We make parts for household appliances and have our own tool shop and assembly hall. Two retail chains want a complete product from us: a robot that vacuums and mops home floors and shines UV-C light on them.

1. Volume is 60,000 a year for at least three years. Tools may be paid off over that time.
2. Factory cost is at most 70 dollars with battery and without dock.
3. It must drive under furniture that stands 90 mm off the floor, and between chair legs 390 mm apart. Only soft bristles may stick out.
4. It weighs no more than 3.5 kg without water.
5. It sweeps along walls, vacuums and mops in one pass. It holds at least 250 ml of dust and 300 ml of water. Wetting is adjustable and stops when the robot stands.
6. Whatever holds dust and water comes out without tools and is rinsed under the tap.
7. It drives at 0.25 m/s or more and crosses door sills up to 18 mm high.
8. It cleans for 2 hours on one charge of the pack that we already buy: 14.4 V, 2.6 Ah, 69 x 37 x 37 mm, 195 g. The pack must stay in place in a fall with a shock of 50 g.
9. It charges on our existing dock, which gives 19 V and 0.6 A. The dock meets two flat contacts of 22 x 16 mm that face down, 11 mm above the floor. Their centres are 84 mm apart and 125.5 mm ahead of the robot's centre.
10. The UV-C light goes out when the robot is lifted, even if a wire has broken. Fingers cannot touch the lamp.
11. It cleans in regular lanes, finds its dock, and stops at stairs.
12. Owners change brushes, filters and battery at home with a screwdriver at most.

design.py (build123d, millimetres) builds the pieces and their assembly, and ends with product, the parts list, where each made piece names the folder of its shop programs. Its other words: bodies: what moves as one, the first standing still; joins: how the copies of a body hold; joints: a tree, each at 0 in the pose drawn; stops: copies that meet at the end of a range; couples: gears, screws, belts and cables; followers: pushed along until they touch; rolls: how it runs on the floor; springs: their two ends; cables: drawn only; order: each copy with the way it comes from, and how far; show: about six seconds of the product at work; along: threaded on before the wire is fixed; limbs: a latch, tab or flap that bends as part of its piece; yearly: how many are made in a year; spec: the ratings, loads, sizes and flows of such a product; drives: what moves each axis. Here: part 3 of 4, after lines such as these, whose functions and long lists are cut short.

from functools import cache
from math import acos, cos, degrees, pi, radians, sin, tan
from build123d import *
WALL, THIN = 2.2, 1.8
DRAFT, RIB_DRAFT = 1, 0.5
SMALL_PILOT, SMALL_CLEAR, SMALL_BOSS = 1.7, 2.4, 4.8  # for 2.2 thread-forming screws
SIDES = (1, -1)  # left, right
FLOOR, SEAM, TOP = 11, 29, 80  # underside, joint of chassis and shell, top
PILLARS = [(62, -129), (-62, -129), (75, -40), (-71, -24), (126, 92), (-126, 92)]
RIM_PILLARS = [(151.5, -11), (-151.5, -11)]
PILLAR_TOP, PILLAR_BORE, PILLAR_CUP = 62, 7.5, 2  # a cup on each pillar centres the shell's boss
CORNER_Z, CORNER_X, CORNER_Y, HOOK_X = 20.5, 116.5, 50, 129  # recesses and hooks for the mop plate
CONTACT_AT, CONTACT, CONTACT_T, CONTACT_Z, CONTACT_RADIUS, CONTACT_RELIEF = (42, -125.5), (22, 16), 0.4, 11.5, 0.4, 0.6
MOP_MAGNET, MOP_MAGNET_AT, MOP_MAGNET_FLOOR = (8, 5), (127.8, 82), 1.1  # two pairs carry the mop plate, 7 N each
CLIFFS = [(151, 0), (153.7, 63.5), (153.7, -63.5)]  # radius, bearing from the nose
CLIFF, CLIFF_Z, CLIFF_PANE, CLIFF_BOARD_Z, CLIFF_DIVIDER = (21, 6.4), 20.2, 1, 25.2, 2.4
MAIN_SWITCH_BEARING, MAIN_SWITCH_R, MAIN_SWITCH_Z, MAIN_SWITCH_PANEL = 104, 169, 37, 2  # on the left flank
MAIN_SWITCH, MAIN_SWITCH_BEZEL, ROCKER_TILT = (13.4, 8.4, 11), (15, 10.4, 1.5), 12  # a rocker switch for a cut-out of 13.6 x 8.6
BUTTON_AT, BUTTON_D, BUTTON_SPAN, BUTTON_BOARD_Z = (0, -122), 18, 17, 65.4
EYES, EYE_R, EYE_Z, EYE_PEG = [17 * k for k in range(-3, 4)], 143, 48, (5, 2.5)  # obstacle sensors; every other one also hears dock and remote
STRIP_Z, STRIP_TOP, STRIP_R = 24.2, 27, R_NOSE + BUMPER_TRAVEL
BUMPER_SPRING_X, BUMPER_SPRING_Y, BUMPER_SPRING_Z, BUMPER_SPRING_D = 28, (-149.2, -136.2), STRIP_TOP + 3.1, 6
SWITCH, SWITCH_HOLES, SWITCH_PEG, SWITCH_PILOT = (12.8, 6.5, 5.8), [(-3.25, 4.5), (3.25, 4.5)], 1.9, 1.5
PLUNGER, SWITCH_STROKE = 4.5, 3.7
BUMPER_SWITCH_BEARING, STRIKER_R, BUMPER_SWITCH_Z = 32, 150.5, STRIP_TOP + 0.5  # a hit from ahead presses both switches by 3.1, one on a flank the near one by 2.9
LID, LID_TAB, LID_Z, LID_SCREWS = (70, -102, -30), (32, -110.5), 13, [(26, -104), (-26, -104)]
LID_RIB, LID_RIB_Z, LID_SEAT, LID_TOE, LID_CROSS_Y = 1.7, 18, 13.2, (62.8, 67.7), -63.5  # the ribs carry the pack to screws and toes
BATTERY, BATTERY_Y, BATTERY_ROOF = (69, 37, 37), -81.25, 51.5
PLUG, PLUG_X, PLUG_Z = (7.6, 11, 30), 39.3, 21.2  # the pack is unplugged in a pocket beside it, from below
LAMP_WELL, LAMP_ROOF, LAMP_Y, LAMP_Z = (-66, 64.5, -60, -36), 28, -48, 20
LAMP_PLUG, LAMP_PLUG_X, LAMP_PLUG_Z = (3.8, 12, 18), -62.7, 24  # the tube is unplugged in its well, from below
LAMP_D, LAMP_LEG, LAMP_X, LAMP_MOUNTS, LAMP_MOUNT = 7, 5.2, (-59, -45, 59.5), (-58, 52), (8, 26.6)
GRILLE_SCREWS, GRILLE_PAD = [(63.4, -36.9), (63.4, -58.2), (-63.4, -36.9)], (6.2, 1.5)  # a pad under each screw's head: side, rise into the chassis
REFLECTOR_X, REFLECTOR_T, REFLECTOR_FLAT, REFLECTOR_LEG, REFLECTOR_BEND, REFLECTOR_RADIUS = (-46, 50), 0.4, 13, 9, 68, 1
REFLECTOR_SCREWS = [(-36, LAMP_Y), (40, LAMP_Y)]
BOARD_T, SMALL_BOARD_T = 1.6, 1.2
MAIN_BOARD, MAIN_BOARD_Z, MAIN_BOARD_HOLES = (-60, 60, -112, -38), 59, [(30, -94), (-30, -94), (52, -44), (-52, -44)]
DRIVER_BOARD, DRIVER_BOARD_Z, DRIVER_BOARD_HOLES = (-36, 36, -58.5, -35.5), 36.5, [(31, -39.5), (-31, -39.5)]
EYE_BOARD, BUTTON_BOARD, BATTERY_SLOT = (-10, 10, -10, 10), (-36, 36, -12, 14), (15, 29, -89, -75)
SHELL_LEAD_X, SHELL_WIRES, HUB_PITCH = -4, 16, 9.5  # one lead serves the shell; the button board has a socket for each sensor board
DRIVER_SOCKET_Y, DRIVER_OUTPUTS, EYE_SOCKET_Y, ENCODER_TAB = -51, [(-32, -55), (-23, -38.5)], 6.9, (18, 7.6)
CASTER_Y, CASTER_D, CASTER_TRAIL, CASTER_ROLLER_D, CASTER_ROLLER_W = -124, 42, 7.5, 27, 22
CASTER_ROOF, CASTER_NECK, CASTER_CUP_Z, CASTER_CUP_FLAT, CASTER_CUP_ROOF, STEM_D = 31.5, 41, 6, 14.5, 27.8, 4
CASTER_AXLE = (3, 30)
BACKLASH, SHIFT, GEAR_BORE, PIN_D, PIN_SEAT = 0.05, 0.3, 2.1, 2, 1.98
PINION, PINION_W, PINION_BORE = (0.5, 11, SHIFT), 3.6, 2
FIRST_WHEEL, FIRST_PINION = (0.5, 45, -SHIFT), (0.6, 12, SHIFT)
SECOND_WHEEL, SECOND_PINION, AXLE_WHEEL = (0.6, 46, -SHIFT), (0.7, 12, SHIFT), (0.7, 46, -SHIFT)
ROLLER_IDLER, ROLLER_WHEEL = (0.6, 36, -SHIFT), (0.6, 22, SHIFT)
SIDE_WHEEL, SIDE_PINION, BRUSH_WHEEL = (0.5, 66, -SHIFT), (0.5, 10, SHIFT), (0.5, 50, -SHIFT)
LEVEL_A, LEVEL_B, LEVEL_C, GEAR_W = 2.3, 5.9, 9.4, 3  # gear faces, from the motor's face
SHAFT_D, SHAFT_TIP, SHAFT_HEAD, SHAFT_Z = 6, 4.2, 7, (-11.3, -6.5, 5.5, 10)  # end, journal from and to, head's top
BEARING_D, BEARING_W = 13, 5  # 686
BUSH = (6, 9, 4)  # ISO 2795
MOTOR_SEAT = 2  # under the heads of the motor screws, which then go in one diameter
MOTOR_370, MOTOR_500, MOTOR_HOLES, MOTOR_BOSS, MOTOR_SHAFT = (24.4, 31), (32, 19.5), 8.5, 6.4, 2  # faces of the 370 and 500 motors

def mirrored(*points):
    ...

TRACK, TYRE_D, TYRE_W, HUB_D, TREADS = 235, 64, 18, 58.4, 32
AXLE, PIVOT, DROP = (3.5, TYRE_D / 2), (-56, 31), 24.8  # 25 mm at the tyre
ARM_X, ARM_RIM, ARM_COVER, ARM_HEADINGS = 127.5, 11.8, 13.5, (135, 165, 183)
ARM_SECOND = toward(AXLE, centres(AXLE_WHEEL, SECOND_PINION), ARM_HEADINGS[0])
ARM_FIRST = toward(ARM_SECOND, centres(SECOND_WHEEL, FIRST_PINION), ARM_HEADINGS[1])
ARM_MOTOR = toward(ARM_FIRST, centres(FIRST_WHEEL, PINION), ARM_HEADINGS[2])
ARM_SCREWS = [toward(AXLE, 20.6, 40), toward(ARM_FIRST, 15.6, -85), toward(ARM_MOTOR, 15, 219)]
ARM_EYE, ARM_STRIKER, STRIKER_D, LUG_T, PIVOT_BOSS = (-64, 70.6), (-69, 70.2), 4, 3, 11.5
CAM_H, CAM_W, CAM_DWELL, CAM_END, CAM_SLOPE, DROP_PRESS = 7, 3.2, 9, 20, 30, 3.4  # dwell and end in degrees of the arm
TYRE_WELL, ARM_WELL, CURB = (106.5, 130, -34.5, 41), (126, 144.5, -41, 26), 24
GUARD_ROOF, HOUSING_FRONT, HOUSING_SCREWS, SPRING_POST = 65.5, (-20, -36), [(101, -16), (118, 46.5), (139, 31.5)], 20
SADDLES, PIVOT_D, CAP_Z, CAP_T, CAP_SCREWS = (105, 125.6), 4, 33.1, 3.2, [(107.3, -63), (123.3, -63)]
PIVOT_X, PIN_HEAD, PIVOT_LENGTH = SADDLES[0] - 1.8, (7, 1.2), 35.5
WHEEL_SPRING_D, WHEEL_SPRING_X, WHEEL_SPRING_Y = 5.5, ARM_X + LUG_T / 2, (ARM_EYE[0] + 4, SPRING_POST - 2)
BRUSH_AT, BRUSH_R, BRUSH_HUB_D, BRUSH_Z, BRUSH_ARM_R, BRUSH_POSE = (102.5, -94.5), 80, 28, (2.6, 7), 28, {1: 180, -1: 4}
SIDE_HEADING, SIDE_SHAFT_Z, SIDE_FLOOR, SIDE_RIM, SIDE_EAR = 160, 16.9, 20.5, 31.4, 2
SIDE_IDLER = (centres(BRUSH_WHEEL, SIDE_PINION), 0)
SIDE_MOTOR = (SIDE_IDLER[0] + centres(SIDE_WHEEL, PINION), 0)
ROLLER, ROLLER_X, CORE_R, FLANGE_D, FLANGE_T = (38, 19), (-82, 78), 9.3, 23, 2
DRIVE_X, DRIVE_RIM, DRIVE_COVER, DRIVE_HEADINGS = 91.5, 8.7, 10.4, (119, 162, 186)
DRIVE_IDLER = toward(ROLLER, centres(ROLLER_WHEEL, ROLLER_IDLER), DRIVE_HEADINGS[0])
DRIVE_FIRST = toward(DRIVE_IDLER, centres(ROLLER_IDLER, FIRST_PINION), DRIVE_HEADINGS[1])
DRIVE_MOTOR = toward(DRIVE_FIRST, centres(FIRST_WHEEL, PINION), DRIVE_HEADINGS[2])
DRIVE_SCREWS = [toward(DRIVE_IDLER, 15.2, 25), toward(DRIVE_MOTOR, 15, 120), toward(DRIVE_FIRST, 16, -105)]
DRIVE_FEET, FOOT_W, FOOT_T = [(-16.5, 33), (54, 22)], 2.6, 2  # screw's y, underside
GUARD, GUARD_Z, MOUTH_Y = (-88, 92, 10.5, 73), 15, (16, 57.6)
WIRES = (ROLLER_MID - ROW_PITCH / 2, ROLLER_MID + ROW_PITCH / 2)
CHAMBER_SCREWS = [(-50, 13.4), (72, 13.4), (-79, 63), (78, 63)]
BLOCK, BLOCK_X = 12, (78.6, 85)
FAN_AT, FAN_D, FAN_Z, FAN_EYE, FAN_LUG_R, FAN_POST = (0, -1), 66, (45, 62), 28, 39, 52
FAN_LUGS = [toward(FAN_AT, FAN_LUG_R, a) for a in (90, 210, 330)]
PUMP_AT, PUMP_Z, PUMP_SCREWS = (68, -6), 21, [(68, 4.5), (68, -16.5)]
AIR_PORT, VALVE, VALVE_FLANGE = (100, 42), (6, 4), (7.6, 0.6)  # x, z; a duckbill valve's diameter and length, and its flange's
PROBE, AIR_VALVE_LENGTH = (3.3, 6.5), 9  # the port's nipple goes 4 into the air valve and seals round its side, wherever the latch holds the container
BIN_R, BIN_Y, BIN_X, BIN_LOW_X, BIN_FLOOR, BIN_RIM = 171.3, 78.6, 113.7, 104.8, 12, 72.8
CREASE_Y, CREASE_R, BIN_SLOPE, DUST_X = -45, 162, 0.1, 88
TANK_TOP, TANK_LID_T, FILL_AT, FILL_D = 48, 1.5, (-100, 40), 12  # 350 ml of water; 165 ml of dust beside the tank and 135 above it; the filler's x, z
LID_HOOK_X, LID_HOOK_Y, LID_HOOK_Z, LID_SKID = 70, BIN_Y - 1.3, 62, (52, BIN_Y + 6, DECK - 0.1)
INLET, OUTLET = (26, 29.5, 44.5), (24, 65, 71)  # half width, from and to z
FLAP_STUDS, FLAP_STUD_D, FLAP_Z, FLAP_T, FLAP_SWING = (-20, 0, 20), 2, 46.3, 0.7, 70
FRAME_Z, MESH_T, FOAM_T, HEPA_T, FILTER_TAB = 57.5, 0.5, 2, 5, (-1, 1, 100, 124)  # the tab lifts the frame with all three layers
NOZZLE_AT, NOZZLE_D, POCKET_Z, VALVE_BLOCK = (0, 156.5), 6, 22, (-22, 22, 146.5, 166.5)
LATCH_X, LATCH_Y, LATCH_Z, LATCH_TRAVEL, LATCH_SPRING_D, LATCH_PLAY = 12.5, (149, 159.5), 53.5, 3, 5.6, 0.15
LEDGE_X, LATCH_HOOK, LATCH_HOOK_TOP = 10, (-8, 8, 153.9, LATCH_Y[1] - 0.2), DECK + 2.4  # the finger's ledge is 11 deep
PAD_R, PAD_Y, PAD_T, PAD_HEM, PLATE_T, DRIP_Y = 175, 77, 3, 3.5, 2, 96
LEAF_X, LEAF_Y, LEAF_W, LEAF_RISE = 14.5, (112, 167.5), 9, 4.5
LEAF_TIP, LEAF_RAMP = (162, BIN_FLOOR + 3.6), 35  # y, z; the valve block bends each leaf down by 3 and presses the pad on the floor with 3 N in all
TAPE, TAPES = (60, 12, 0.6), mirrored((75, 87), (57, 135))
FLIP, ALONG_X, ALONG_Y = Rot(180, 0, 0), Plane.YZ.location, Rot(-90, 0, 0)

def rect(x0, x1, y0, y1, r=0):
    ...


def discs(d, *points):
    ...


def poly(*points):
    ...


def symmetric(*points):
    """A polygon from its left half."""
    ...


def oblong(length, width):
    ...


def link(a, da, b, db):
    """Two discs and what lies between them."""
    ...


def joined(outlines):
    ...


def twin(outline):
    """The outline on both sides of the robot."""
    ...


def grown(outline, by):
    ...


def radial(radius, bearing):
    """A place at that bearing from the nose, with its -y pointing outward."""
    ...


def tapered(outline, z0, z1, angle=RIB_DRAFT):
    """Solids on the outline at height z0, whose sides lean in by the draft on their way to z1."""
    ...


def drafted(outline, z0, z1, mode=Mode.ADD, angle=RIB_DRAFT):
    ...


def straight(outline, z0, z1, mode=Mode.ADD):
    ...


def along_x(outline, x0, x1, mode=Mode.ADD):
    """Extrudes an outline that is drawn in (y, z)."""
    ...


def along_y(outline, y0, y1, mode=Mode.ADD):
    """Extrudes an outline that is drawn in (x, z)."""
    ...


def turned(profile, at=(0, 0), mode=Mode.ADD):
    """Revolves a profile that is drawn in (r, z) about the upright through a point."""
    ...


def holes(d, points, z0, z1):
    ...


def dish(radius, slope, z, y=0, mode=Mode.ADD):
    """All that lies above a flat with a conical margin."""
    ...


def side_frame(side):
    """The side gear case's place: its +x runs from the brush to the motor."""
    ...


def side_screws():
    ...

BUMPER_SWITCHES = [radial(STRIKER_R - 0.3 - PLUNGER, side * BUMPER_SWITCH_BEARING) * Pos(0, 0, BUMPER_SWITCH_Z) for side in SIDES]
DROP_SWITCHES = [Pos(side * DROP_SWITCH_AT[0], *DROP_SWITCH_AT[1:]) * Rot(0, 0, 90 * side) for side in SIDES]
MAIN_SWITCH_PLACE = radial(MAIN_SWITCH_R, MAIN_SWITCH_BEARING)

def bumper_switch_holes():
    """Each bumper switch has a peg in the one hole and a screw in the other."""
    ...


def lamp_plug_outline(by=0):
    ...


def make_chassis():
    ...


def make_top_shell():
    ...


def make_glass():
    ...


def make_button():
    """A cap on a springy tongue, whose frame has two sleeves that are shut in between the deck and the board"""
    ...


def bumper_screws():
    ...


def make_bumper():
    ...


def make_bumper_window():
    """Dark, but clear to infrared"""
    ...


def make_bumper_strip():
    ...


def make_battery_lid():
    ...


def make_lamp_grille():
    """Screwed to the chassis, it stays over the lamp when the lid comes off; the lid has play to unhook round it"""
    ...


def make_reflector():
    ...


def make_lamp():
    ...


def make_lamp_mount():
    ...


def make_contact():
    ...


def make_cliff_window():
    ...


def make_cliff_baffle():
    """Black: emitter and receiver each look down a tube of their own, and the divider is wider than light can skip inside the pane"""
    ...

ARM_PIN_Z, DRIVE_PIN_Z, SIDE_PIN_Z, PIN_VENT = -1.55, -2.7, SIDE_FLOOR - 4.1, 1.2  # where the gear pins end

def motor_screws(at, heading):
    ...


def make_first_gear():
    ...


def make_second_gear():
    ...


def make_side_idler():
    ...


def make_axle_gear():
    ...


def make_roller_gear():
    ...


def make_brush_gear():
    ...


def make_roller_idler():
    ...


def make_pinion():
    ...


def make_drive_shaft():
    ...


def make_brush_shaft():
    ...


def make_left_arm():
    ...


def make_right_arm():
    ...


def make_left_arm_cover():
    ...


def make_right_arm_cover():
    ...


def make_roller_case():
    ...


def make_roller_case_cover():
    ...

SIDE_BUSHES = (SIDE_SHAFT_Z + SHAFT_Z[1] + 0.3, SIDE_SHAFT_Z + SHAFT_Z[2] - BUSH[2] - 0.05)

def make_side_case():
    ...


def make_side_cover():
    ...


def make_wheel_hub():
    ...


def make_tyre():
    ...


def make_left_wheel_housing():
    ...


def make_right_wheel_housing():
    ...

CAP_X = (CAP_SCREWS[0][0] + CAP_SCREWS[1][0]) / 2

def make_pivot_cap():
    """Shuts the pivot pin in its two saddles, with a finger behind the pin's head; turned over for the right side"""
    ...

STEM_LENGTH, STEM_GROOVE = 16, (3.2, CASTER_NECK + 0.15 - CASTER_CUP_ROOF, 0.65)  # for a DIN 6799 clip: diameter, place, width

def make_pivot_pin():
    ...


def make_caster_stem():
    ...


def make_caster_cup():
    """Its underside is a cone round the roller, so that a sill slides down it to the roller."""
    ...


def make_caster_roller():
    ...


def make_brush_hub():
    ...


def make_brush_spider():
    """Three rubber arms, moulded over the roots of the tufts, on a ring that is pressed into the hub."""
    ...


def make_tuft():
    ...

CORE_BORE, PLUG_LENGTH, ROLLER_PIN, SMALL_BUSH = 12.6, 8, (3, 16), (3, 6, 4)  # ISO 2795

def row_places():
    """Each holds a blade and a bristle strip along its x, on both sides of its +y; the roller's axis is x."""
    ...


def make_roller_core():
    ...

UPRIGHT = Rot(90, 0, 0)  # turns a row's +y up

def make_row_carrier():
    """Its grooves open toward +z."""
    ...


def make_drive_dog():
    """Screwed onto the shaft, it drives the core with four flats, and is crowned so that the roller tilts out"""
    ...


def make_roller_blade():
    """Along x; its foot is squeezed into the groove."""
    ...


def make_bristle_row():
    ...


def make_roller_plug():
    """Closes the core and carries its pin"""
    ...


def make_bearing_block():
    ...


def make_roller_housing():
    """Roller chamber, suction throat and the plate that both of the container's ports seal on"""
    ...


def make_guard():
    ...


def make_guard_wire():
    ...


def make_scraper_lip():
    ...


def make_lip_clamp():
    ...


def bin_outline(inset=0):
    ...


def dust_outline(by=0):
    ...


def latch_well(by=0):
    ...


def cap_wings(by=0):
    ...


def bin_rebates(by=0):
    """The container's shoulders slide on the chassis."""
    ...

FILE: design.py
def bin_ports():
    """Suction inlet, outlet, air port, filler, the holes for the flap and the recesses for the lid's hooks, and what lies in front of them"""
    ports = joined([*(rect(-x, x, z0, z1, 1) for x, z0, z1 in (INLET, OUTLET)), discs(VALVE[0] - 0.4, AIR_PORT), discs(FILL_D, FILL_AT),
                    discs(FLAP_STUD_D, *((x, FLAP_Z) for x in FLAP_STUDS))])
    recesses = twin(rect(LID_HOOK_X - 5.6, LID_HOOK_X + 5.6, LID_HOOK_Z - 3.2, LID_HOOK_Z + 0.1))
    return [Solid.extrude(Plane.XZ.offset(-BIN_Y - depth) * face, (0, -40, 0)) for outline, depth in ((ports, 3.2), (recesses, 0.8)) for face in outline.faces()]


def latch_notch():
    return tapered(rect(-LEDGE_X - 0.5, LEDGE_X + 0.5, BIN_R - 4, 220), BIN_RIM, LATCH_Z - LATCH_TRAVEL)


VALVE_SEAT = POCKET_Z - 2


@cache
def make_container():
    shoulder = SEAM + 0.1
    pocket = symmetric((27, 144), (31.5, 175)) & discs(2 * (BIN_R - 2.9))
    with BuildPart(mode=Mode.PRIVATE) as room:  # inside
        drafted(bin_outline(2.5), BIN_RIM, BIN_FLOOR)
        dish(CREASE_R, BIN_SLOPE, BIN_FLOOR + THIN, CREASE_Y, Mode.INTERSECT)
        drafted(bin_outline(1.6), BIN_RIM, TANK_TOP)
        drafted(bin_rebates(2), BIN_FLOOR, shoulder + THIN, Mode.SUBTRACT)
        drafted(dust_outline(1.9) - dust_outline(-0.2), BIN_FLOOR, TANK_TOP, Mode.SUBTRACT)
        drafted(symmetric((28.6, 142.2), (33.3, 175)), BIN_FLOOR, POCKET_Z + THIN, Mode.SUBTRACT)
        drafted(discs(4.6, NOZZLE_AT), POCKET_Z, POCKET_Z + 7.5, Mode.SUBTRACT)
        straight(bin_outline(1.8), TANK_TOP, TANK_TOP + 1)
    with BuildPart() as p:
        drafted(bin_outline(), BIN_RIM, BIN_FLOOR - 1)
        dish(CREASE_R, BIN_SLOPE, BIN_FLOOR, CREASE_Y, Mode.INTERSECT)
        drafted(bin_rebates(), BIN_FLOOR - 1, shoulder, Mode.SUBTRACT)
        add(room.part, mode=Mode.SUBTRACT)
        drafted(pocket, BIN_FLOOR, POCKET_Z, Mode.SUBTRACT)
        straight(discs(VALVE_FLANGE[0], NOZZLE_AT), VALVE_SEAT + VALVE_FLANGE[1] - 0.1, POCKET_Z)  # squeezes the valve's flange
        drafted(discs(2.2, NOZZLE_AT), POCKET_Z - 3, POCKET_Z + 8, Mode.SUBTRACT)
        drafted(discs(5, (0, 112.5)), BIN_FLOOR - 0.01, BIN_FLOOR + 0.5, Mode.SUBTRACT, 50)
        add(bin_ports() + latch_notch(), mode=Mode.SUBTRACT)
    return p.part


def make_tank_lid():
    """Welded onto the ledge and the dividing wall; it carries the latch's well"""
    top, outline, y = TANK_TOP + TANK_LID_T, bin_outline(1.9), LATCH_Y[1] + LATCH_PLAY - 0.05
    guides = twin(rect(LEDGE_X + 0.25, LATCH_X + 1, y, y + 1.8))
    with BuildPart() as p:
        straight(outline - dust_outline(0.1), TANK_TOP, top)
        drafted((latch_well(2) - latch_well(LATCH_PLAY - 0.05) + guides) & outline, top, BIN_RIM)
        drafted((cap_wings(0.3) & outline) - latch_well(1), top, OUTLET[2] - 0.3)  # the filters seal on these fins, and lift out past the cap's wings
        drafted(discs(3.8, LATCH_SPRING_AT), top, top + 4)
    return p.part


LATCH_SPRING_AT, LATCH_ROOF = (0, sum(LATCH_Y) / 2), BIN_RIM - THIN


def make_inlet_flap():
    """Hangs behind the inlet and keeps the dirt in; 0.1 kPa of suction lifts it. Its studs snap through the front wall"""
    x, hinge, r = INLET[0] + 1.5, INLET[2] + 0.3 - FLAP_Z, FLAP_STUD_D / 2
    with BuildPart() as p:
        straight(rect(-x, x, INLET[1] - 1.5 - FLAP_Z, -hinge, 1), 0, FLAP_T)
        straight(rect(-x, x, hinge, -hinge, 1), FLAP_T, 2 * FLAP_T)
        for at in FLAP_STUDS:
            turned(poly((0, 0), (r + 0.1, 0), (r + 0.1, -2.5), (r + 0.4, -2.8), (r - 0.3, -4), (0, -4)), (at, 0))
    return p.part


def make_fill_plug():
    """Its bead snaps behind the front wall; in the robot the bay's wall keeps it in"""
    r = FILL_D / 2
    with BuildPart() as p:
        straight(link((0, 0), FILL_D + 4, (0, 13), 7), 0, 1.5)
        turned(poly((r - 1.7, 0), (r + 0.3, 0), (r + 0.3, -2.7), (r + 0.8, -3.1), (r - 0.3, -4.6), (r - 1.6, -4.6)))
    return p.part


@cache
def filter_outline(swell=0):
    return bin_outline(2 - swell) - latch_well(2.2 - swell) - cap_wings(0.6 - swell)


def make_filter_frame():
    columns, rows = [(2, 41), (45, 87)], [(82.5, 109), (113, 170)]
    cells = twin(joined(rect(x0, x1, y0, y1) for x0, x1 in columns for y0, y1 in rows)) & discs(2 * 152)
    cells = cells - rect(-35, 35, 137, 170, 6) + twin(rect(BIN_LOW_X - 0.5, BIN_X - 4, 82.5, 107))
    with BuildPart() as p:
        drafted(filter_outline(), FRAME_Z, TANK_TOP + TANK_LID_T)
        drafted(filter_outline(-1.5), TANK_TOP + TANK_LID_T, FRAME_Z - THIN, Mode.SUBTRACT)
        straight(cells, FRAME_Z - 3, FRAME_Z, Mode.SUBTRACT)
        drafted(rect(*FILTER_TAB, 0.9), FRAME_Z, BIN_RIM - 0.5)
    return p.part


FILTER_SWELL = 0.6  # the soft edges of foam and pleated filter are squeezed 0.3 by the walls, so that no air goes round them


def filter_layer(thickness, swell=0):
    with BuildPart() as p:
        straight(filter_outline(swell) - grown(rect(*FILTER_TAB, 0.9), 0.15 - swell / 2), 0, thickness)
    return p.part


def make_mesh_filter():
    return filter_layer(MESH_T)


def make_foam_filter():
    return filter_layer(FOAM_T, FILTER_SWELL)


def make_hepa_filter():
    """Pleats in a thin frame"""
    with BuildPart() as p:
        add(filter_layer(HEPA_T, FILTER_SWELL))
        pleats = (joined(rect(-120, 120, y, y + 2.5) for y in range(84, 164, 5)) & filter_outline(-3)) - grown(rect(*FILTER_TAB), 2)
        straight(pleats, 1, HEPA_T, Mode.SUBTRACT)
    return p.part


HEPA_TOP = FRAME_Z + MESH_T + FOAM_T + HEPA_T


def behind_lid_hooks():
    """The gaps between the hooks and the front wall, and the windows above them."""
    section = poly((BIN_Y - 0.15, BIN_RIM + THIN), (BIN_Y, LID_HOOK_Z), (BIN_Y + 1.5, LID_HOOK_Z), (BIN_Y + 1.5, BIN_RIM + THIN))
    return [Solid.extrude(Plane.YZ.offset(side * LID_HOOK_X - 5) * section.face(), (10, 0, 0)) for side in SIDES]


def over_lid_toes():
    return [Solid.extrude(Pos(0, 0, BIN_RIM - 0.3) * cap_wings(0.2).face(), (0, 0, THIN + 1))]


def make_container_lid():
    """Its ribs hold the filters down. Two toes go under the latch cap's wings; two hooks snap into the front wall, and a fingernail lifts them out"""
    ribs, tip = twin(rect(30, 31.6, 84, 160) + rect(80, 81.6, 84, 143)), LID_HOOK_Z - 3
    ramp = poly((BIN_Y - 0.15, tip), (BIN_Y + 1, LID_HOOK_Z - 0.3), (BIN_Y + 1, tip))
    with BuildPart() as p:
        straight(bin_outline() + twin(rect(LID_HOOK_X - 9, LID_HOOK_X + 9, LID_HOOK_Y, BIN_Y + 1)) - latch_well(1.3), BIN_RIM, BIN_RIM + THIN)
        straight(bin_outline(1.75) - bin_outline(3.1) - latch_well(2.4), OUTLET[2], BIN_RIM)
        straight((cap_wings(2.5) & bin_outline(1.75)) - latch_well(2.4), OUTLET[2], BIN_RIM)
        drafted(ribs, BIN_RIM, HEPA_TOP)
        straight(twin(Pos(*LID_SKID[:2]) * rect(-2, 2, -5, 5, 1.5)), BIN_RIM + THIN, LID_SKID[2])  # skids under the deck keep the tail from sagging
        drafted(twin(rect(LID_HOOK_X - 5, LID_HOOK_X + 5, LID_HOOK_Y, BIN_Y + 0.85)), BIN_RIM, tip)
        add(behind_lid_hooks() + over_lid_toes(), mode=Mode.SUBTRACT)
        along_x(ramp, -BIN_X, BIN_X, Mode.SUBTRACT)
    return p.part


def make_latch_cap():
    """Welded onto the well, it guides the hook, and keeps latch and spring in when the lid is off"""
    with BuildPart() as p:
        straight(((latch_well(1.1) + cap_wings()) & bin_outline()) - grown(rect(*LATCH_HOOK), LATCH_PLAY - 0.05), BIN_RIM, BIN_RIM + THIN)
    return p.part


def make_latch():
    """A finger presses its ledge down, which draws the hook from behind the shell's catch, and pulls the container out by the ledge's lip"""
    body, (x0, x1, y0, y1), foot_z = rect(-LATCH_X, LATCH_X, *LATCH_Y), LATCH_HOOK, BIN_RIM + THIN + 0.1
    ledge = rect(-LEDGE_X, LEDGE_X, LATCH_Y[1] - 1, 180) & discs(2 * (BIN_R - 0.2))
    with BuildPart() as p:
        drafted(body, LATCH_Z, BIN_RIM - 0.05)
        drafted(rect(*LATCH_HOOK), BIN_RIM - 0.05, LATCH_HOOK_TOP)
        along_x(poly((y0, foot_z), (y0 + 5.5, foot_z + 5.5 * tan(radians(30))), (y0, foot_z + 5)), x0, x1, Mode.SUBTRACT)
        straight(ledge, LATCH_Z, LATCH_Z + 2)
        straight(ledge - discs(2 * (BIN_R - 2)), LATCH_Z + 2, LATCH_Z + 4.5)
        drafted(grown(body, -1.6), LATCH_Z, LATCH_ROOF, Mode.SUBTRACT)
        drafted(discs(3.8, LATCH_SPRING_AT), LATCH_ROOF, LATCH_ROOF - 4)
    return p.part


NOZZLE_BORE, NOZZLE_FLANGE, NOZZLE_Z = 2, 12, (-3, -1, 0, 3)  # tip, flange from and to, end of the shank, from the container's floor
NOZZLE_GROOVE = (5.2, 1, 0.9)  # diameter, place, width; the block is moulded into it


def make_valve_block():
    """Its origin is on the nozzle's axis, in its underside."""
    x0, x1, y0, y1 = (v - at for v, at in zip(VALVE_BLOCK, (0, 0, NOZZLE_AT[1], NOZZLE_AT[1])))
    outline, top, seat_z = rect(x0, x1, y0, y1, 3), POCKET_Z - BIN_FLOOR, VALVE_SEAT - BIN_FLOOR
    with BuildPart() as p:
        drafted(outline, top, 0, angle=5)
        drafted(grown(outline, -1.7), top, THIN, Mode.SUBTRACT, 5)
        drafted(discs(VALVE_FLANGE[0] + 3), 1, top)
        drafted(twin(rect(8, x1 - 4, y0 + 3, -0.7) + rect(8, x1 - 4, 0.7, y1 - 3)), -0.01, 0.6, Mode.SUBTRACT, 45)
        bore, seat, (r, end) = VALVE[0] / 2, VALVE_FLANGE[0] / 2 + 0.08, nozzle_profile()[-1]
        turned(poly((0, top), (seat, top), (seat - 0.02, seat_z), (bore + 0.05, seat_z), (bore, seat_z - 2.5), (r, end), (0, end)), mode=Mode.SUBTRACT)
        turned(nozzle_section(0), mode=Mode.SUBTRACT)
    return p.part


def nozzle_profile():
    """The outside in (r, z), from the tip to the end of the shank."""
    (tip, z0, z1, end), r, flange = NOZZLE_Z, NOZZLE_D / 2, NOZZLE_FLANGE / 2
    return [(r - 1, tip), (r, tip + 1), (r, z0), (flange - 0.4, z0), (flange, z0 + 0.4), (flange, z1), (r, z1), (r, end - 0.3), (r - 0.3, end)]


def nozzle_section(bore):
    d, z, width = NOZZLE_GROOVE
    return poly((bore / 2, NOZZLE_Z[0]), *nozzle_profile(), (bore / 2, NOZZLE_Z[3])) - rect(d / 2, NOZZLE_D, z, z + width)


def make_nozzle():
    with BuildPart() as p:
        turned(nozzle_section(NOZZLE_BORE))
    return p.part


def make_dip_hose():
    """Reaches the tank's lowest part"""
    y, bend, crest = NOZZLE_AT[1], 13, POCKET_Z + 9
    with BuildPart() as p:
        with BuildLine(Plane.YZ) as path:
            Line((y, POCKET_Z + 2), (y, crest))
            ThreePointArc((y, crest), (y - bend, crest + bend), (y - 2 * bend, crest))
            Line((y - 2 * bend, crest), (y - 2 * bend, 17))
        sweep(Pos(0, y, POCKET_Z + 2) * (discs(6) - discs(4)), path.line)
    return p.part


# ================================================================ Mop
MOP_TOP, MOP_RIDGE = CORNER_Z, 0.3  # the plate rocks on a ridge across each post, so that its leaves can press it down


def mop_outline(inset=0):
    with BuildSketch() as s:
        add(discs(2 * (PAD_R - inset)) & rect(-200, 200, PAD_Y + inset, 200))
        fillet(s.vertices().sort_by(Axis.Y)[:2], 9 - inset)
    return s.sketch


def make_mop_pad():
    with BuildPart() as p:
        straight(mop_outline(PAD_HEM), 0, PAD_T)
    return p.part


def make_pad_binding():
    with BuildPart() as p:
        straight(mop_outline(), 0, PAD_T)
        fillet(p.edges().filter_by(Axis.Z, reverse=True), 1.2)
        straight(mop_outline(PAD_HEM), 0, PAD_T, Mode.SUBTRACT)
    return p.part


def make_hook_tape():
    with BuildPart() as p:
        straight(rect(-TAPE[0] / 2, TAPE[0] / 2, -TAPE[1] / 2, TAPE[1] / 2), 0, TAPE[2])
    return p.part


def under_leaf(lift=0):
    """The room under a leaf, or up to that far above its underside, in (y, z)."""
    y0, y1 = LEAF_Y
    return poly((y0, PAD_T - 1), (y1, PAD_T - 1), (y1, PAD_T + LEAF_RISE + lift), (y0, PAD_T + lift))


def mop_leaves():
    """Each has a fin whose ramps slide under the valve block as the forks snap in."""
    (y, top), run = LEAF_TIP, LEAF_Y[1] - LEAF_TIP[0]
    shoulder = top - (run - 0.4) * tan(radians(LEAF_RAMP))
    with BuildPart() as p:
        drafted(rect(LEAF_X - 1.2, LEAF_X + 1.2, y - run, y + run), PAD_T + LEAF_RISE + 0.5, top)
        along_x(poly((y - run, 0), (y + run, 0), (y + run, shoulder), (y + 0.4, top), (y - 0.4, top), (y - run, shoulder)), 0, 2 * LEAF_X, Mode.INTERSECT)
        along_x(under_leaf(PLATE_T) - under_leaf(), LEAF_X - LEAF_W / 2, LEAF_X + LEAF_W / 2)
        mirror(about=Plane.YZ)
    return p.part


def make_mop_plate():
    """A cup under the nozzle feeds a channel with four drip holes, the outer ones larger; two forks snap over the chassis hooks, two posts carry magnets, and two leaves press it down"""
    top, (_, y), posts = PAD_T + PLATE_T, NOZZLE_AT, mirrored(MOP_MAGNET_AT)
    channel_ = lambda by: joined([discs(14 + 2 * by, (0, y)), rect(-2 - by, 2 + by, DRIP_Y, y), rect(-96 - by, 96 + by, DRIP_Y - 2 - by, DRIP_Y + 2 + by, 1 + by)])
    finger = poly((HOOK_X - 5.4, 53), (HOOK_X - 4, 53), (HOOK_X - 2, 56), (HOOK_X - 2, 57.5), (HOOK_X - 3.6, 59), (HOOK_X - 3.6, posts[0][1]), (HOOK_X - 5.4, posts[0][1]))
    fork = finger + rect(HOOK_X + 1.3, HOOK_X + 3.5, CORNER_Y + 0.35, posts[0][1])
    with BuildPart() as p:
        straight(mop_outline(3), PAD_T, top)
        drafted(channel_(1.4) - channel_(0), top, top + 3, angle=DRAFT)
        drafted((mop_outline(3) - mop_outline(4.5)) & rect(-70, 70, y - 10, PAD_R), top, top + 3, angle=DRAFT)  # a rim ties the plate together behind the leaves
        straight(twin(rect(LEAF_X - LEAF_W / 2 - 1.2, LEAF_X + LEAF_W / 2 + 1.2, LEAF_Y[0], LEAF_Y[1] + 1.2)), PAD_T, top, Mode.SUBTRACT)
        add(mop_leaves())
        straight(joined(Pos(*at) * rect(-TAPE[0] / 2 - 0.3, TAPE[0] / 2 + 0.3, -TAPE[1] / 2 - 0.3, TAPE[1] / 2 + 0.3) for at in TAPES), PAD_T, PAD_T + TAPE[2], Mode.SUBTRACT)
        drafted(twin(fork), PAD_T, MOP_TOP - 1.2)
        drafted(discs(MOP_MAGNET[0] + 3.4, *posts), PAD_T, MOP_TOP - MOP_RIDGE)
        straight(joined(Pos(*at) * rect(-5.4, 5.4, -0.75, 0.75) for at in posts), MOP_TOP - MOP_RIDGE, MOP_TOP)
        drafted(discs(MOP_MAGNET[0] + 0.15, *posts), MOP_TOP, MOP_TOP - MOP_RIDGE - MOP_MAGNET[1], Mode.SUBTRACT)
        drafted(discs(MOP_MAGNET[0] - 1.2, *posts), MOP_TOP, top, Mode.SUBTRACT)
        holes(1.5, mirrored((30, DRIP_Y)), PAD_T, top)
        holes(2.5, mirrored((92, DRIP_Y)), PAD_T, top)
    return p.part


# ================================================================ Boards
def board(outline, thickness, *drilled):
    with BuildPart() as p:
        straight(outline, 0, thickness)
        for d, points in drilled:
            holes(d, points, 0, thickness)
    return p.part


ENCODER_D, ENCODER_BORE, HALL_R, TERMINAL_R, TERMINAL_D, EYE_PEG_HOLE = 24, 7, 6, 8.5, 1.5, 2


def make_main_board():
    return board(rect(*MAIN_BOARD, 3) - rect(*BATTERY_SLOT, 3), BOARD_T, (SMALL_CLEAR, MAIN_BOARD_HOLES))


def make_lamp_driver():
    return board(rect(*DRIVER_BOARD, 1), BOARD_T, (SMALL_CLEAR, DRIVER_BOARD_HOLES))


def make_button_board():
    """Only the tab with its socket reaches over the main board, between the sockets there."""
    x0, x1, y0, y1 = BUTTON_BOARD
    with BuildSketch() as outline:
        add([rect(x0, x1, y0, MAIN_BOARD[2] - BUTTON_AT[1] - 1.3), rect(SHELL_LEAD_X - 17.2, SHELL_LEAD_X + 17.2, 0, y1)])
        fillet(outline.vertices(), 1)
    return board(outline.sketch, BOARD_T, (SMALL_CLEAR, mirrored((BUTTON_SPAN, 0))))


def make_obstacle_board():
    return board(rect(*EYE_BOARD, 1), SMALL_BOARD_T, (SMALL_CLEAR, [(0, 0)]), (EYE_PEG_HOLE, [EYE_PEG]))


def make_beacon_board():
    """An obstacle board that has a receiver for dock and remote too."""
    return make_obstacle_board()


def make_cliff_board():
    return board(oblong(CLIFF[0] - 0.3, CLIFF[1] - 0.3), SMALL_BOARD_T)


def make_encoder_board():
    return board(discs(ENCODER_D) + rect(0, ENCODER_TAB[0], -ENCODER_TAB[1], ENCODER_TAB[1], 1), SMALL_BOARD_T, (ENCODER_BORE, [(0, 0)]), (TERMINAL_D, mirrored((TERMINAL_R, 0))))


# ================================================================ Bought parts
def ring(bore, outside, z0, z1):
    with BuildPart() as p:
        turned(rect(bore / 2, outside / 2, z0, z1))
    return p.part


@cache
def make_screw(d, length, head, high, point):
    """Pan head with a cross recess; point is the length of a thread-forming tip."""
    with BuildPart() as p:
        turned(poly((0, -length), (0.1 * d if point > 1 else 0.38 * d, -length), (d / 2, point - length), (d / 2, 0), (head / 2, 0), (head / 2, 0.55 * high), (head / 3, high), (0, high)))
        straight(rect(-0.28 * head, 0.28 * head, -0.3, 0.3) + rect(-0.3, 0.3, -0.28 * head, 0.28 * head), 0.4 * high, high, Mode.SUBTRACT)
    return p.part


def make_dowel(d, length):
    c = d / 10
    with BuildPart() as p:
        turned(poly((0, 0), (d / 2 - c, 0), (d / 2, c), (d / 2, length - c), (d / 2 - c, length), (0, length)))
    return p.part


def make_clip():
    with BuildPart() as p:
        straight(discs(7) - discs(STEM_GROOVE[0]) - poly((0, -1.35), (4, -1.7), (4, 1.7), (0, 1.35)), 0, 0.6)
    return p.part


def make_motor(d, length):
    """The can: its face is z = 0, with a boss and two M3 holes; two terminals stand out of its tail."""
    with BuildPart() as p:
        straight(discs(d), -length, 0)
        chamfer(p.edges().filter_by(GeomType.CIRCLE), 0.6)
        straight(discs(MOTOR_BOSS), -length - 1.5, 1.7)
        straight(discs(d - 6), 2 - length, -3.5, Mode.SUBTRACT)
        straight(discs(TERMINAL_D - 0.04, *mirrored((TERMINAL_R, 0))), -length - 3, -length)
        holes(MOTOR_SHAFT + 0.06, [(0, 0)], -length - 2, 2)
        holes(3, motor_screws((0, 0), 0), -3.5, 0)
    return p.part


def make_rotor(d, length, tail):
    with BuildPart() as p:
        straight(discs(MOTOR_SHAFT), -length - tail, 2)
        straight(discs(MOTOR_SHAFT + 0.02), 2, 6.5)  # knurled for the pinion
        straight(discs(d - 7), 2.1 - length, -3.6)
    return p.part


def make_fan():
    (z0, z1), r, lugs = FAN_Z, FAN_D / 2, [(x - FAN_AT[0], y - FAN_AT[1]) for x, y in FAN_LUGS]
    with BuildPart() as p:
        straight(discs(FAN_D) + rect(0, r + 7, 12, r), z0, z1)
        straight(discs(28), z0 - 12, z0)
        straight(joined(link((0, 0), 24, at, 10) for at in lugs), FAN_POST + 2, FAN_POST + 4)
        straight(discs(FAN_D - 3) + rect(0, r + 8, 13.5, r - 1.5), z0 + 1.5, z1 - 1.5, Mode.SUBTRACT)
        holes(FAN_EYE, [(0, 0)], z1 - 2, z1)
        holes(3.06, [(0, 0)], z0 - 10, z0 + 2)
        holes(6, lugs, z0, z1)
    return p.part


def make_impeller():
    z0, z1 = FAN_Z
    with BuildPart() as p:
        straight(discs(3), z0 - 9.95, z0 + 3)
        straight(discs(54), z0 + 2.5, z0 + 3.7)
        straight(joined([discs(9), *(Rot(0, 0, 40 * k) * poly((12, 0), (13, 0), (21, 9), (21, 16), (20, 16), (20, 9.4)) for k in range(9))]), z0 + 3.7, z1 - 3)
    return p.part


def make_grommet():
    with BuildPart() as p:
        turned(rect(2, 4.3, 0, 6) - rect(3, 5, 2, 4))
    return p.part


PUMP_AXIS = 7


def make_air_pump():
    with BuildPart() as p:
        straight(rect(-19, 19, -6.5, 6.5, 2), 0, 2 * PUMP_AXIS)
        straight(joined(link((0, 0), 8, (x - PUMP_AT[0], y - PUMP_AT[1]), 6) for x, y in PUMP_SCREWS), 0, 1.5)
        straight(discs(3, (14, 0)), 0, 2 * PUMP_AXIS + 5)
        holes(SMALL_CLEAR, [(x - PUMP_AT[0], y - PUMP_AT[1]) for x, y in PUMP_SCREWS], 0, 2)
    return p.part


def make_port_bush():
    """Along z, which points into the bay."""
    r, length = PROBE[0] / 2, PROBE[1]
    with BuildPart() as p:
        turned(poly((0.9, -9), (2, -9), (2, -WALL - 1.5), (5, -WALL - 1.5), (5, -WALL), (3.02, -WALL), (3.02, 0), (5, 0), (5, 0.6), (r, 0.6), (r, length - 1), (r - 0.45, length), (0.9, length)))
    return p.part


def duckbill(length):
    (d, short), (flange, t) = VALVE, VALVE_FLANGE
    with BuildPart() as p:
        turned(poly((1.9, -t), (flange / 2, -t), (flange / 2, 0), (d / 2, 0), (d / 2, length - short / 2), (1.2, length), (0.5, length), (1.5, length - short + 0.5), (1.5, 0)))
    return p.part


def make_duckbill():
    return duckbill(VALVE[1])


def make_air_valve():
    return duckbill(AIR_VALVE_LENGTH)


def make_outer_ring():
    with BuildPart() as p:
        add(ring(8.3, BEARING_D, 0, BEARING_W))
        for z in (0, BEARING_W - 0.3):
            holes(11, [(0, 0)], z, z + 0.3)
    return p.part


def make_switch():
    w, depth, high = SWITCH
    with BuildPart() as p:
        straight(rect(-w / 2, w / 2, 0, depth), 0, high)
        along_y(discs(2.5, (0, high / 2)), 0, PLUNGER + 1.2, Mode.SUBTRACT)
        holes(2.1, SWITCH_HOLES, 0, high)
    return p.part


def make_plunger():
    with BuildPart() as p:
        along_y(discs(2.4, (0, SWITCH[2] / 2)), -PLUNGER, 2)
    return p.part


def make_main_switch():
    """Its bezel lies on the panel at y = 0, and two catches behind it; two tabs stand out of its back."""
    (w, high, depth), (bezel_w, bezel_high, t) = MAIN_SWITCH, MAIN_SWITCH_BEZEL
    with BuildPart() as p:
        along_y(rect(-bezel_w / 2, bezel_w / 2, -bezel_high / 2, bezel_high / 2, 0.8), -t, 0)
        along_y(rect(-w / 2, w / 2, -high / 2, high / 2), 0, depth)
        straight(symmetric((w / 2 + 1, MAIN_SWITCH_PANEL + 0.05), (w / 2 - 0.1, depth - 3)), -2, 2)
        along_y(twin(rect(3.2, 3.7, -1.9, 1.9)), depth, depth + 5)
        along_y(rect(-5.6, 5.6, -3.3, 3.3), -t, 4, Mode.SUBTRACT)
        holes(1.66, [(0, 0.8)], -3.8, 3.8)
    return p.part


def make_rocker():
    """It turns about z."""
    with BuildPart() as p:
        straight(discs(10.8) & poly((0, -3), (6, -4), (6, 1.6), (-6, 1.6), (-6, -4)), -3.2, 3.2)
        straight(discs(1.6), -3.7, 3.7)
    return p.part


def make_lamp_plug():
    """Its flange lies on the roof of the lamp's well, and two barbs catch under it."""
    roof, half = LAMP_ROOF - LAMP_PLUG_Z, LAMP_PLUG[1] / 2
    with BuildPart() as p:
        straight(lamp_plug_outline(), 0, LAMP_PLUG[2])
        straight(lamp_plug_outline(1), roof + WALL, roof + WALL + 1.2)
        along_x(symmetric((half - 0.1, 1), (half + 0.5, roof - 0.05)), -1, 1)
    return p.part


def make_battery():
    length, w, high = BATTERY
    with BuildPart() as p:
        along_x(rect(-w / 2, w / 2, 0, high, 9), -length / 2, length / 2)
    return p.part


def make_magnet():
    with BuildPart() as p:
        straight(discs(MOP_MAGNET[0]), 0, MOP_MAGNET[1])
        chamfer(p.edges().filter_by(GeomType.CIRCLE), 0.2)
    return p.part


def make_battery_plug():
    with BuildPart() as p:
        straight(rect(-PLUG[0] / 2, PLUG[0] / 2, -PLUG[1] / 2, PLUG[1] / 2, 0.6), 0, PLUG[2])
    return p.part


BATTERY_PAD = (-28, 8, -9, 9)


def make_battery_pad():
    """Keeps the pack from rattling"""
    with BuildPart() as p:
        straight(rect(*BATTERY_PAD, 2), 0, 2)
    return p.part


# ================================================================ Places
ARMS, ROLLER_DRIVE = [(side, ARM_X) for side in SIDES], (-1, DRIVE_X)
BEARING_SEATS = (SHAFT_Z[1], SHAFT_Z[2] - BEARING_W)
PINION_Z, SIDE_PINION_Z, ENCODER_Z, MAGNET = 2.1, 2.5, -MOTOR_370[1] - 1.5, (16, 2, 3.1)  # magnet disc: across, thick, beyond the can's boss; 1.25 from the Hall elements
SIDE_TOP, TANK_LID_TOP = SIDE_RIM + SIDE_EAR, TANK_TOP + TANK_LID_T


def on_case(case, at, level, turn=0):
    """A place on a gear case that lies across the robot; z points away from the motor."""
    side, x = case
    return ALONG_X * Pos(*at, side * (x + level)) * Rot(0, 0, turn) * Rot(90 - 90 * side, 0, 0)


def on_arms(at, level, turn=0):
    return [on_case(arm, at, level, turn) for arm in ARMS]


def on_sides(at, z, turn=0):
    return [side_frame(side) * Pos(*at, z) * Rot(0, 0, turn) for side in SIDES]


def heads_up(points, z):
    return [Pos(*at, z) for at in points]


def heads_down(points, z):
    return [Pos(*at, z) * FLIP for at in points]


def phases(first, *stages):
    """How far each gear of a train is turned so that its teeth mesh; a stage is (heading, gear, next gear)."""
    turns = [first]
    for heading, (_, a, _), (_, b, _) in stages:
        turns.append(heading + 180 + 180 / b + (heading - turns[-1]) * a / b)
    return turns


def brush_place(side, arm=0):
    return Pos(side * BRUSH_AT[0], BRUSH_AT[1]) * Rot(0, 0, BRUSH_POSE[side] + 120 * arm)


def roller_rows():
    return [Pos(0, *ROLLER) * place for place in row_places()]


ARM_TURNS = phases(0, *zip(ARM_HEADINGS, (AXLE_WHEEL, SECOND_WHEEL, FIRST_WHEEL), (SECOND_PINION, FIRST_PINION, PINION)))
DRIVE_TURNS = phases(0, *zip(DRIVE_HEADINGS, (ROLLER_WHEEL, ROLLER_IDLER, FIRST_WHEEL), (ROLLER_IDLER, FIRST_PINION, PINION)))
SIDE_TURNS = {side: phases(BRUSH_POSE[side] - 90 - side * (SIDE_HEADING - 90), (0, BRUSH_WHEEL, SIDE_PINION), (0, SIDE_WHEEL, PINION)) for side in SIDES}
SWITCH_PLACES, SWITCHES_PRESSED = BUMPER_SWITCHES + DROP_SWITCHES, (0, 0, DROP_PRESS, DROP_PRESS)
ROCKER_PLACE = MAIN_SWITCH_PLACE * Pos(0, 0.8, MAIN_SWITCH_Z)
ON_WALL = Rot(RIB_DRAFT - 90, 0, 0) * Rot(0, 0, 180)  # z points back from a drafted wall, and y up it
FLAP_Y = BIN_Y + 2.5 + (BIN_RIM - FLAP_Z) * tan(radians(RIB_DRAFT))
EYE_PLACES = [radial(EYE_R, a) * Pos(0, 0, EYE_Z - SMALL_BOARD_T) for a in EYES]
WHEEL_LEVEL, CASTER_AXLE_AT = TRACK / 2 - ARM_X, (CASTER_Y + CASTER_TRAIL, CASTER_ROLLER_D / 2)
CASES = [*ARMS, ROLLER_DRIVE]

SPRINGS = {  # wire, outside, coils, free and fitted length
    "wheel": (0.7, WHEEL_SPRING_D, 55, 46.5, WHEEL_SPRING_Y[1] - WHEEL_SPRING_Y[0]),
    "bumper": (0.4, BUMPER_SPRING_D, 7, 17, BUMPER_SPRING_Y[1] - BUMPER_SPRING_Y[0]),
    "latch": (0.5, LATCH_SPRING_D, 11, 28, LATCH_ROOF - TANK_LID_TOP),
}


def coil(kind):
    """The room that the coils take; the wheel spring's hooks reach on to the arm's eye and round the housing's post"""
    wire, outside, _, _, fitted = SPRINGS[kind]
    return ring(outside - 2 * wire, outside, 0, fitted)


def make_wheel_spring():
    return coil("wheel")


def make_bumper_spring():
    return coil("bumper")


def make_latch_spring():
    return coil("latch")


if __name__ == "__main__":
    small_screw, long_screw = (make_screw(2.2, length, 4.2, 1.83, 1.76) for length in (6.5, 9.5))
    big_screw, deep_screw = (make_screw(2.9, length, 5.5, 2.41, 2.32) for length in (9.5, 13))
    motor_screw, hub_screw = make_screw(3, 5, 5.6, 2.4, 0.36), make_screw(2, 6, 4, 1.6, 0.24)
    switch_screw, magnet = make_screw(1.9, 10, 3.6, 1.58, 1.52), make_magnet()
    motor, pinion, first_gear = make_motor(*MOTOR_370), make_pinion(), make_first_gear()
    long_pin, bearing_places = make_dowel(PIN_D, 16), [on_case(case, at, level) for case, at in zip(CASES, (AXLE, AXLE, ROLLER)) for level in BEARING_SEATS]
    motor_places = [*on_arms(ARM_MOTOR, 0, ARM_HEADINGS[2]), on_case(ROLLER_DRIVE, DRIVE_MOTOR, 0, DRIVE_HEADINGS[2])]
    side_motor_places = [place * FLIP for place in on_sides(SIDE_MOTOR, SIDE_TOP)]
    side_pinion_places = [side_frame(side) * Pos(*SIDE_MOTOR, SIDE_TOP - SIDE_PINION_Z) * Rot(0, 0, SIDE_TURNS[side][2]) * FLIP for side in SIDES]
    pinion_places = [*on_arms(ARM_MOTOR, PINION_Z, ARM_TURNS[3]), on_case(ROLLER_DRIVE, DRIVE_MOTOR, PINION_Z, DRIVE_TURNS[3]), *side_pinion_places]
    shaft_places = [*on_arms(AXLE, 0), on_case(ROLLER_DRIVE, ROLLER, 0), *(brush_place(side) * Pos(0, 0, SIDE_SHAFT_Z) for side in SIDES)]
    on_roller, home = ALONG_X * Pos(*ROLLER), Location()
    assembly = Compound(children=[
        home * make_chassis(),  # Chassis-1
        home * make_top_shell(),  # Top shell-1
        home * make_glass(),  # Glass-1
        Pos(*BUTTON_AT) * make_button(),  # Button-1
        Pos(*BUTTON_AT, BUTTON_BOARD_Z) * make_button_board(),  # Button board-1
        *[place * small_screw for place in heads_down(mirrored((BUTTON_SPAN, BUTTON_AT[1])), BUTTON_BOARD_Z)],  # Button screw
        *[place * make_obstacle_board() for place in EYE_PLACES[1::2]],  # Obstacle board
        *[place * make_beacon_board() for place in EYE_PLACES[::2]],  # Beacon board
        *[place * FLIP * small_screw for place in EYE_PLACES],  # Obstacle screw
        *[place * deep_screw for place in heads_down(PILLARS, PILLAR_TOP - WALL)],  # Shell screw
        *[place * long_screw for place in heads_down(RIM_PILLARS, SEAM - WALL)],  # Rim screw
        home * make_bumper(),  # Bumper-1
        home * make_bumper_window(),  # Bumper window-1
        home * make_bumper_strip(),  # Bumper strip-1
        *[place * small_screw for place in heads_down(bumper_screws(), STRIP_Z + 1.3)],  # Bumper screw
        *[Pos(side * BUMPER_SPRING_X, BUMPER_SPRING_Y[0], BUMPER_SPRING_Z) * ALONG_Y * make_bumper_spring() for side in SIDES],  # Bumper spring
        *[place * make_switch() for place in SWITCH_PLACES],  # Switch
        *[place * Pos(0, pressed) * make_plunger() for place, pressed in zip(SWITCH_PLACES, SWITCHES_PRESSED)],  # Switch plunger
        *[place * switch_screw for place in heads_up(bumper_switch_holes()[1], BUMPER_SWITCH_Z + SWITCH[2])],  # Switch screw
        MAIN_SWITCH_PLACE * Pos(0, 0, MAIN_SWITCH_Z) * make_main_switch(),  # Main switch-1
        ROCKER_PLACE * Rot(0, 0, -ROCKER_TILT) * make_rocker(),  # Rocker-1
        Pos(PLUG_X, BATTERY_Y, PLUG_Z) * make_battery_plug(),  # Battery plug-1
        Pos(0, BATTERY_Y, LID_Z) * make_battery(),  # Battery-1
        Pos(0, BATTERY_Y, LID_Z + BATTERY[2] - 0.25) * make_battery_pad(),  # Battery pad-1
        home * make_battery_lid(),  # Battery lid-1
        *[place * long_screw for place in heads_down(LID_SCREWS, LID_SEAT)],  # Lid screw
        home * make_lamp_grille(),  # Lamp grille-1
        *[place * small_screw for place in heads_down(GRILLE_SCREWS, LID_Z)],  # Grille screw
        Pos(0, LAMP_Y, LAMP_ROOF) * FLIP * make_reflector(),  # Reflector-1
        *[place * small_screw for place in heads_down(REFLECTOR_SCREWS, LAMP_ROOF - REFLECTOR_T)],  # Reflector screw
        Pos(0, LAMP_Y, LAMP_Z) * make_lamp(),  # UV lamp-1
        *[Pos(x, LAMP_Y, LAMP_Z) * ALONG_X * make_lamp_mount() for x in LAMP_MOUNTS],  # Lamp mount
        Pos(LAMP_PLUG_X, LAMP_Y, LAMP_PLUG_Z) * make_lamp_plug(),  # Lamp plug-1
        Pos(0, 0, DRIVER_BOARD_Z) * make_lamp_driver(),  # Lamp driver-1
        Pos(0, 0, MAIN_BOARD_Z) * make_main_board(),  # Main board-1
        *[place * small_screw for place in heads_up(DRIVER_BOARD_HOLES, DRIVER_BOARD_Z + BOARD_T) + heads_up(MAIN_BOARD_HOLES, MAIN_BOARD_Z + BOARD_T)],  # Board screw
        *[place * make_contact() for place in heads_up(mirrored(CONTACT_AT), CONTACT_Z - CONTACT_T)],  # Charging contact
        *[radial(*cliff) * make_cliff_window() for cliff in CLIFFS],  # Cliff window
        *[radial(*cliff) * make_cliff_baffle() for cliff in CLIFFS],  # Cliff baffle
        *[radial(*cliff) * Pos(0, 0, CLIFF_BOARD_Z + SMALL_BOARD_T) * FLIP * make_cliff_board() for cliff in CLIFFS],  # Cliff board
        Pos(0, CASTER_Y) * make_caster_cup(),  # Caster cup-1
        Pos(0, CASTER_Y, CASTER_CUP_ROOF) * make_caster_stem(),  # Caster stem-1
        Pos(0, CASTER_Y, CASTER_CUP_ROOF + STEM_GROOVE[1] + 0.02) * make_clip(),  # Caster clip-1
        Pos(-CASTER_AXLE[1] / 2, *CASTER_AXLE_AT) * ALONG_X * make_dowel(*CASTER_AXLE),  # Caster axle-1
        Pos(0, *CASTER_AXLE_AT) * ALONG_X * make_caster_roller(),  # Caster roller-1
        Pos(ARM_X, 0) * ALONG_X * make_left_arm(),  # Left arm-1
        Pos(-ARM_X, 0) * ALONG_X * make_right_arm(),  # Right arm-1
        Pos(ARM_X, 0) * ALONG_X * make_left_arm_cover(),  # Left arm cover-1
        Pos(-ARM_X, 0) * ALONG_X * make_right_arm_cover(),  # Right arm cover-1
        Pos(-DRIVE_X, 0) * ALONG_X * make_roller_case(),  # Roller case-1
        Pos(-DRIVE_X, 0) * ALONG_X * make_roller_case_cover(),  # Roller case cover-1
        *[on_case(case, at, rim + 1.5) * small_screw for case, screws, rim in zip(CASES, (ARM_SCREWS, ARM_SCREWS, DRIVE_SCREWS), (ARM_RIM, ARM_RIM, DRIVE_RIM)) for at in screws],  # Case screw
        *[Pos(-DRIVE_X - FOOT_W, y, z + FOOT_T) * small_screw for y, z in DRIVE_FEET],  # Foot screw
        *[place * motor for place in motor_places[:2]],  # Wheel motor
        *[place * make_rotor(*MOTOR_370, 8) for place in motor_places[:2]],  # Wheel rotor
        motor_places[2] * motor,  # Roller motor-1
        motor_places[2] * make_rotor(*MOTOR_370, 1),  # Roller rotor-1
        *[place * make_motor(*MOTOR_500) for place in side_motor_places],  # Side motor
        *[place * make_rotor(*MOTOR_500, 1) for place in side_motor_places],  # Side rotor
        *[place * Pos(*at, MOTOR_SEAT) * motor_screw for place in motor_places + side_motor_places for at in motor_screws((0, 0), 0)],  # Motor screw
        *[place * Pos(0, 0, ENCODER_Z) * FLIP * make_encoder_board() for place in motor_places[:2]],  # Encoder board
        *[place * Pos(0, 0, ENCODER_Z - MAGNET[2]) * FLIP * ring(MOTOR_SHAFT - 0.02, MAGNET[0], 0, MAGNET[1]) for place in motor_places[:2]],  # Encoder magnet
        *[place * pinion for place in pinion_places],  # Pinion
        *[place * first_gear for place in [*on_arms(ARM_FIRST, LEVEL_A, ARM_TURNS[2]), on_case(ROLLER_DRIVE, DRIVE_FIRST, LEVEL_A, DRIVE_TURNS[2])]],  # First gear
        *[place * make_second_gear() for place in on_arms(ARM_SECOND, LEVEL_B, ARM_TURNS[1])],  # Second gear
        *[place * make_axle_gear() for place in shaft_places[:2]],  # Axle gear
        on_case(ROLLER_DRIVE, DRIVE_IDLER, 0, DRIVE_TURNS[1]) * make_roller_idler(),  # Roller idler-1
        shaft_places[2] * make_roller_gear(),  # Roller gear-1
        *[place * long_pin for place in on_arms(ARM_FIRST, ARM_PIN_Z) + on_arms(ARM_SECOND, ARM_PIN_Z) + on_sides(SIDE_IDLER, SIDE_PIN_Z)],  # Gear pin
        *[on_case(ROLLER_DRIVE, at, DRIVE_PIN_Z) * make_dowel(PIN_D, 14) for at in (DRIVE_FIRST, DRIVE_IDLER)],  # Short gear pin
        *[place * make_drive_shaft() for place in shaft_places[:3]],  # Drive shaft
        *[place * make_brush_shaft() for place in shaft_places[3:]],  # Brush shaft
        shaft_places[2] * make_drive_dog(),  # Drive dog-1
        *[place * ring(SHAFT_D, 8.2, 0, BEARING_W) for place in bearing_places],  # Inner ring
        *[place * make_outer_ring() for place in bearing_places],  # Outer ring
        *[place * make_wheel_hub() for place in on_arms(AXLE, WHEEL_LEVEL)],  # Wheel hub
        *[place * make_tyre() for place in on_arms(AXLE, WHEEL_LEVEL)],  # Tyre
        *[place * FLIP * hub_screw for place in on_arms(AXLE, SHAFT_Z[1] - 7) + [place * Pos(0, 0, SHAFT_Z[1] - 6) for place in shaft_places[3:] + shaft_places[2:3]]],  # Hub screw
        *[place * make_pivot_pin() for place in on_arms(PIVOT, PIVOT_X - ARM_X)],  # Pivot pin
        *[Pos(side * CAP_X, 0, CAP_Z + CAP_T / 2) * Rot(0, 90 - 90 * side, 0) * Pos(0, 0, -CAP_T / 2) * make_pivot_cap() for side in SIDES],  # Pivot cap
        *[place * big_screw for place in heads_up(mirrored(*CAP_SCREWS), CAP_Z + CAP_T)],  # Cap screw
        home * make_left_wheel_housing(),  # Left wheel housing-1
        home * make_right_wheel_housing(),  # Right wheel housing-1
        *[place * big_screw for place in heads_up(mirrored(*HOUSING_SCREWS), CURB + WALL)],  # Housing screw
        *[Pos(side * WHEEL_SPRING_X, WHEEL_SPRING_Y[0], ARM_EYE[1]) * ALONG_Y * make_wheel_spring() for side in SIDES],  # Wheel spring
        *[side_frame(side) * make_side_case() for side in SIDES],  # Side case
        *[side_frame(side) * make_side_cover() for side in SIDES],  # Side cover
        *[place * long_screw for place in heads_up(side_screws(), SIDE_TOP)],  # Side screw
        *[brush_place(side) * Pos(0, 0, z) * ring(*BUSH[:2], 0, BUSH[2]) for side in SIDES for z in SIDE_BUSHES],  # Side bush
        *[side_frame(side) * Pos(*SIDE_IDLER, SIDE_RIM - 0.9) * Rot(0, 0, SIDE_TURNS[side][1]) * FLIP * make_side_idler() for side in SIDES],  # Side idler
        *[place * make_brush_gear() for place in shaft_places[3:]],  # Brush gear
        *[brush_place(side) * make_brush_hub() for side in SIDES],  # Brush hub
        *[brush_place(side) * make_brush_spider() for side in SIDES],  # Brush spider
        *[brush_place(side, arm) * make_tuft() for side in SIDES for arm in range(3)],  # Tuft
        home * make_roller_housing(),  # Roller housing-1
        *[place * long_screw for place in heads_down(CHAMBER_SCREWS, GUARD_Z)],  # Chamber screw
        on_roller * make_roller_core(),  # Roller core-1
        *[place * UPRIGHT.inverse() * make_row_carrier() for place in roller_rows()],  # Row carrier
        *[place * make_roller_blade() for place in roller_rows()],  # Roller blade
        *[place * make_bristle_row() for place in roller_rows()],  # Bristle row
        on_roller * make_roller_plug(),  # Roller plug-1
        on_roller * Pos(0, 0, BLOCK_X[1] - 1.1 - ROLLER_PIN[1]) * make_dowel(*ROLLER_PIN),  # Roller pin-1
        on_roller * make_bearing_block(),  # Bearing block-1
        on_roller * Pos(0, 0, BLOCK_X[0]) * ring(SMALL_BUSH[0] + 0.04, SMALL_BUSH[1], 0, SMALL_BUSH[2]),  # Roller bush-1
        home * make_guard(),  # Guard-1
        *[Pos(x, 0) * make_guard_wire() for x in WIRES],  # Guard wire
        home * make_scraper_lip(),  # Scraper lip-1
        home * make_lip_clamp(),  # Lip clamp-1
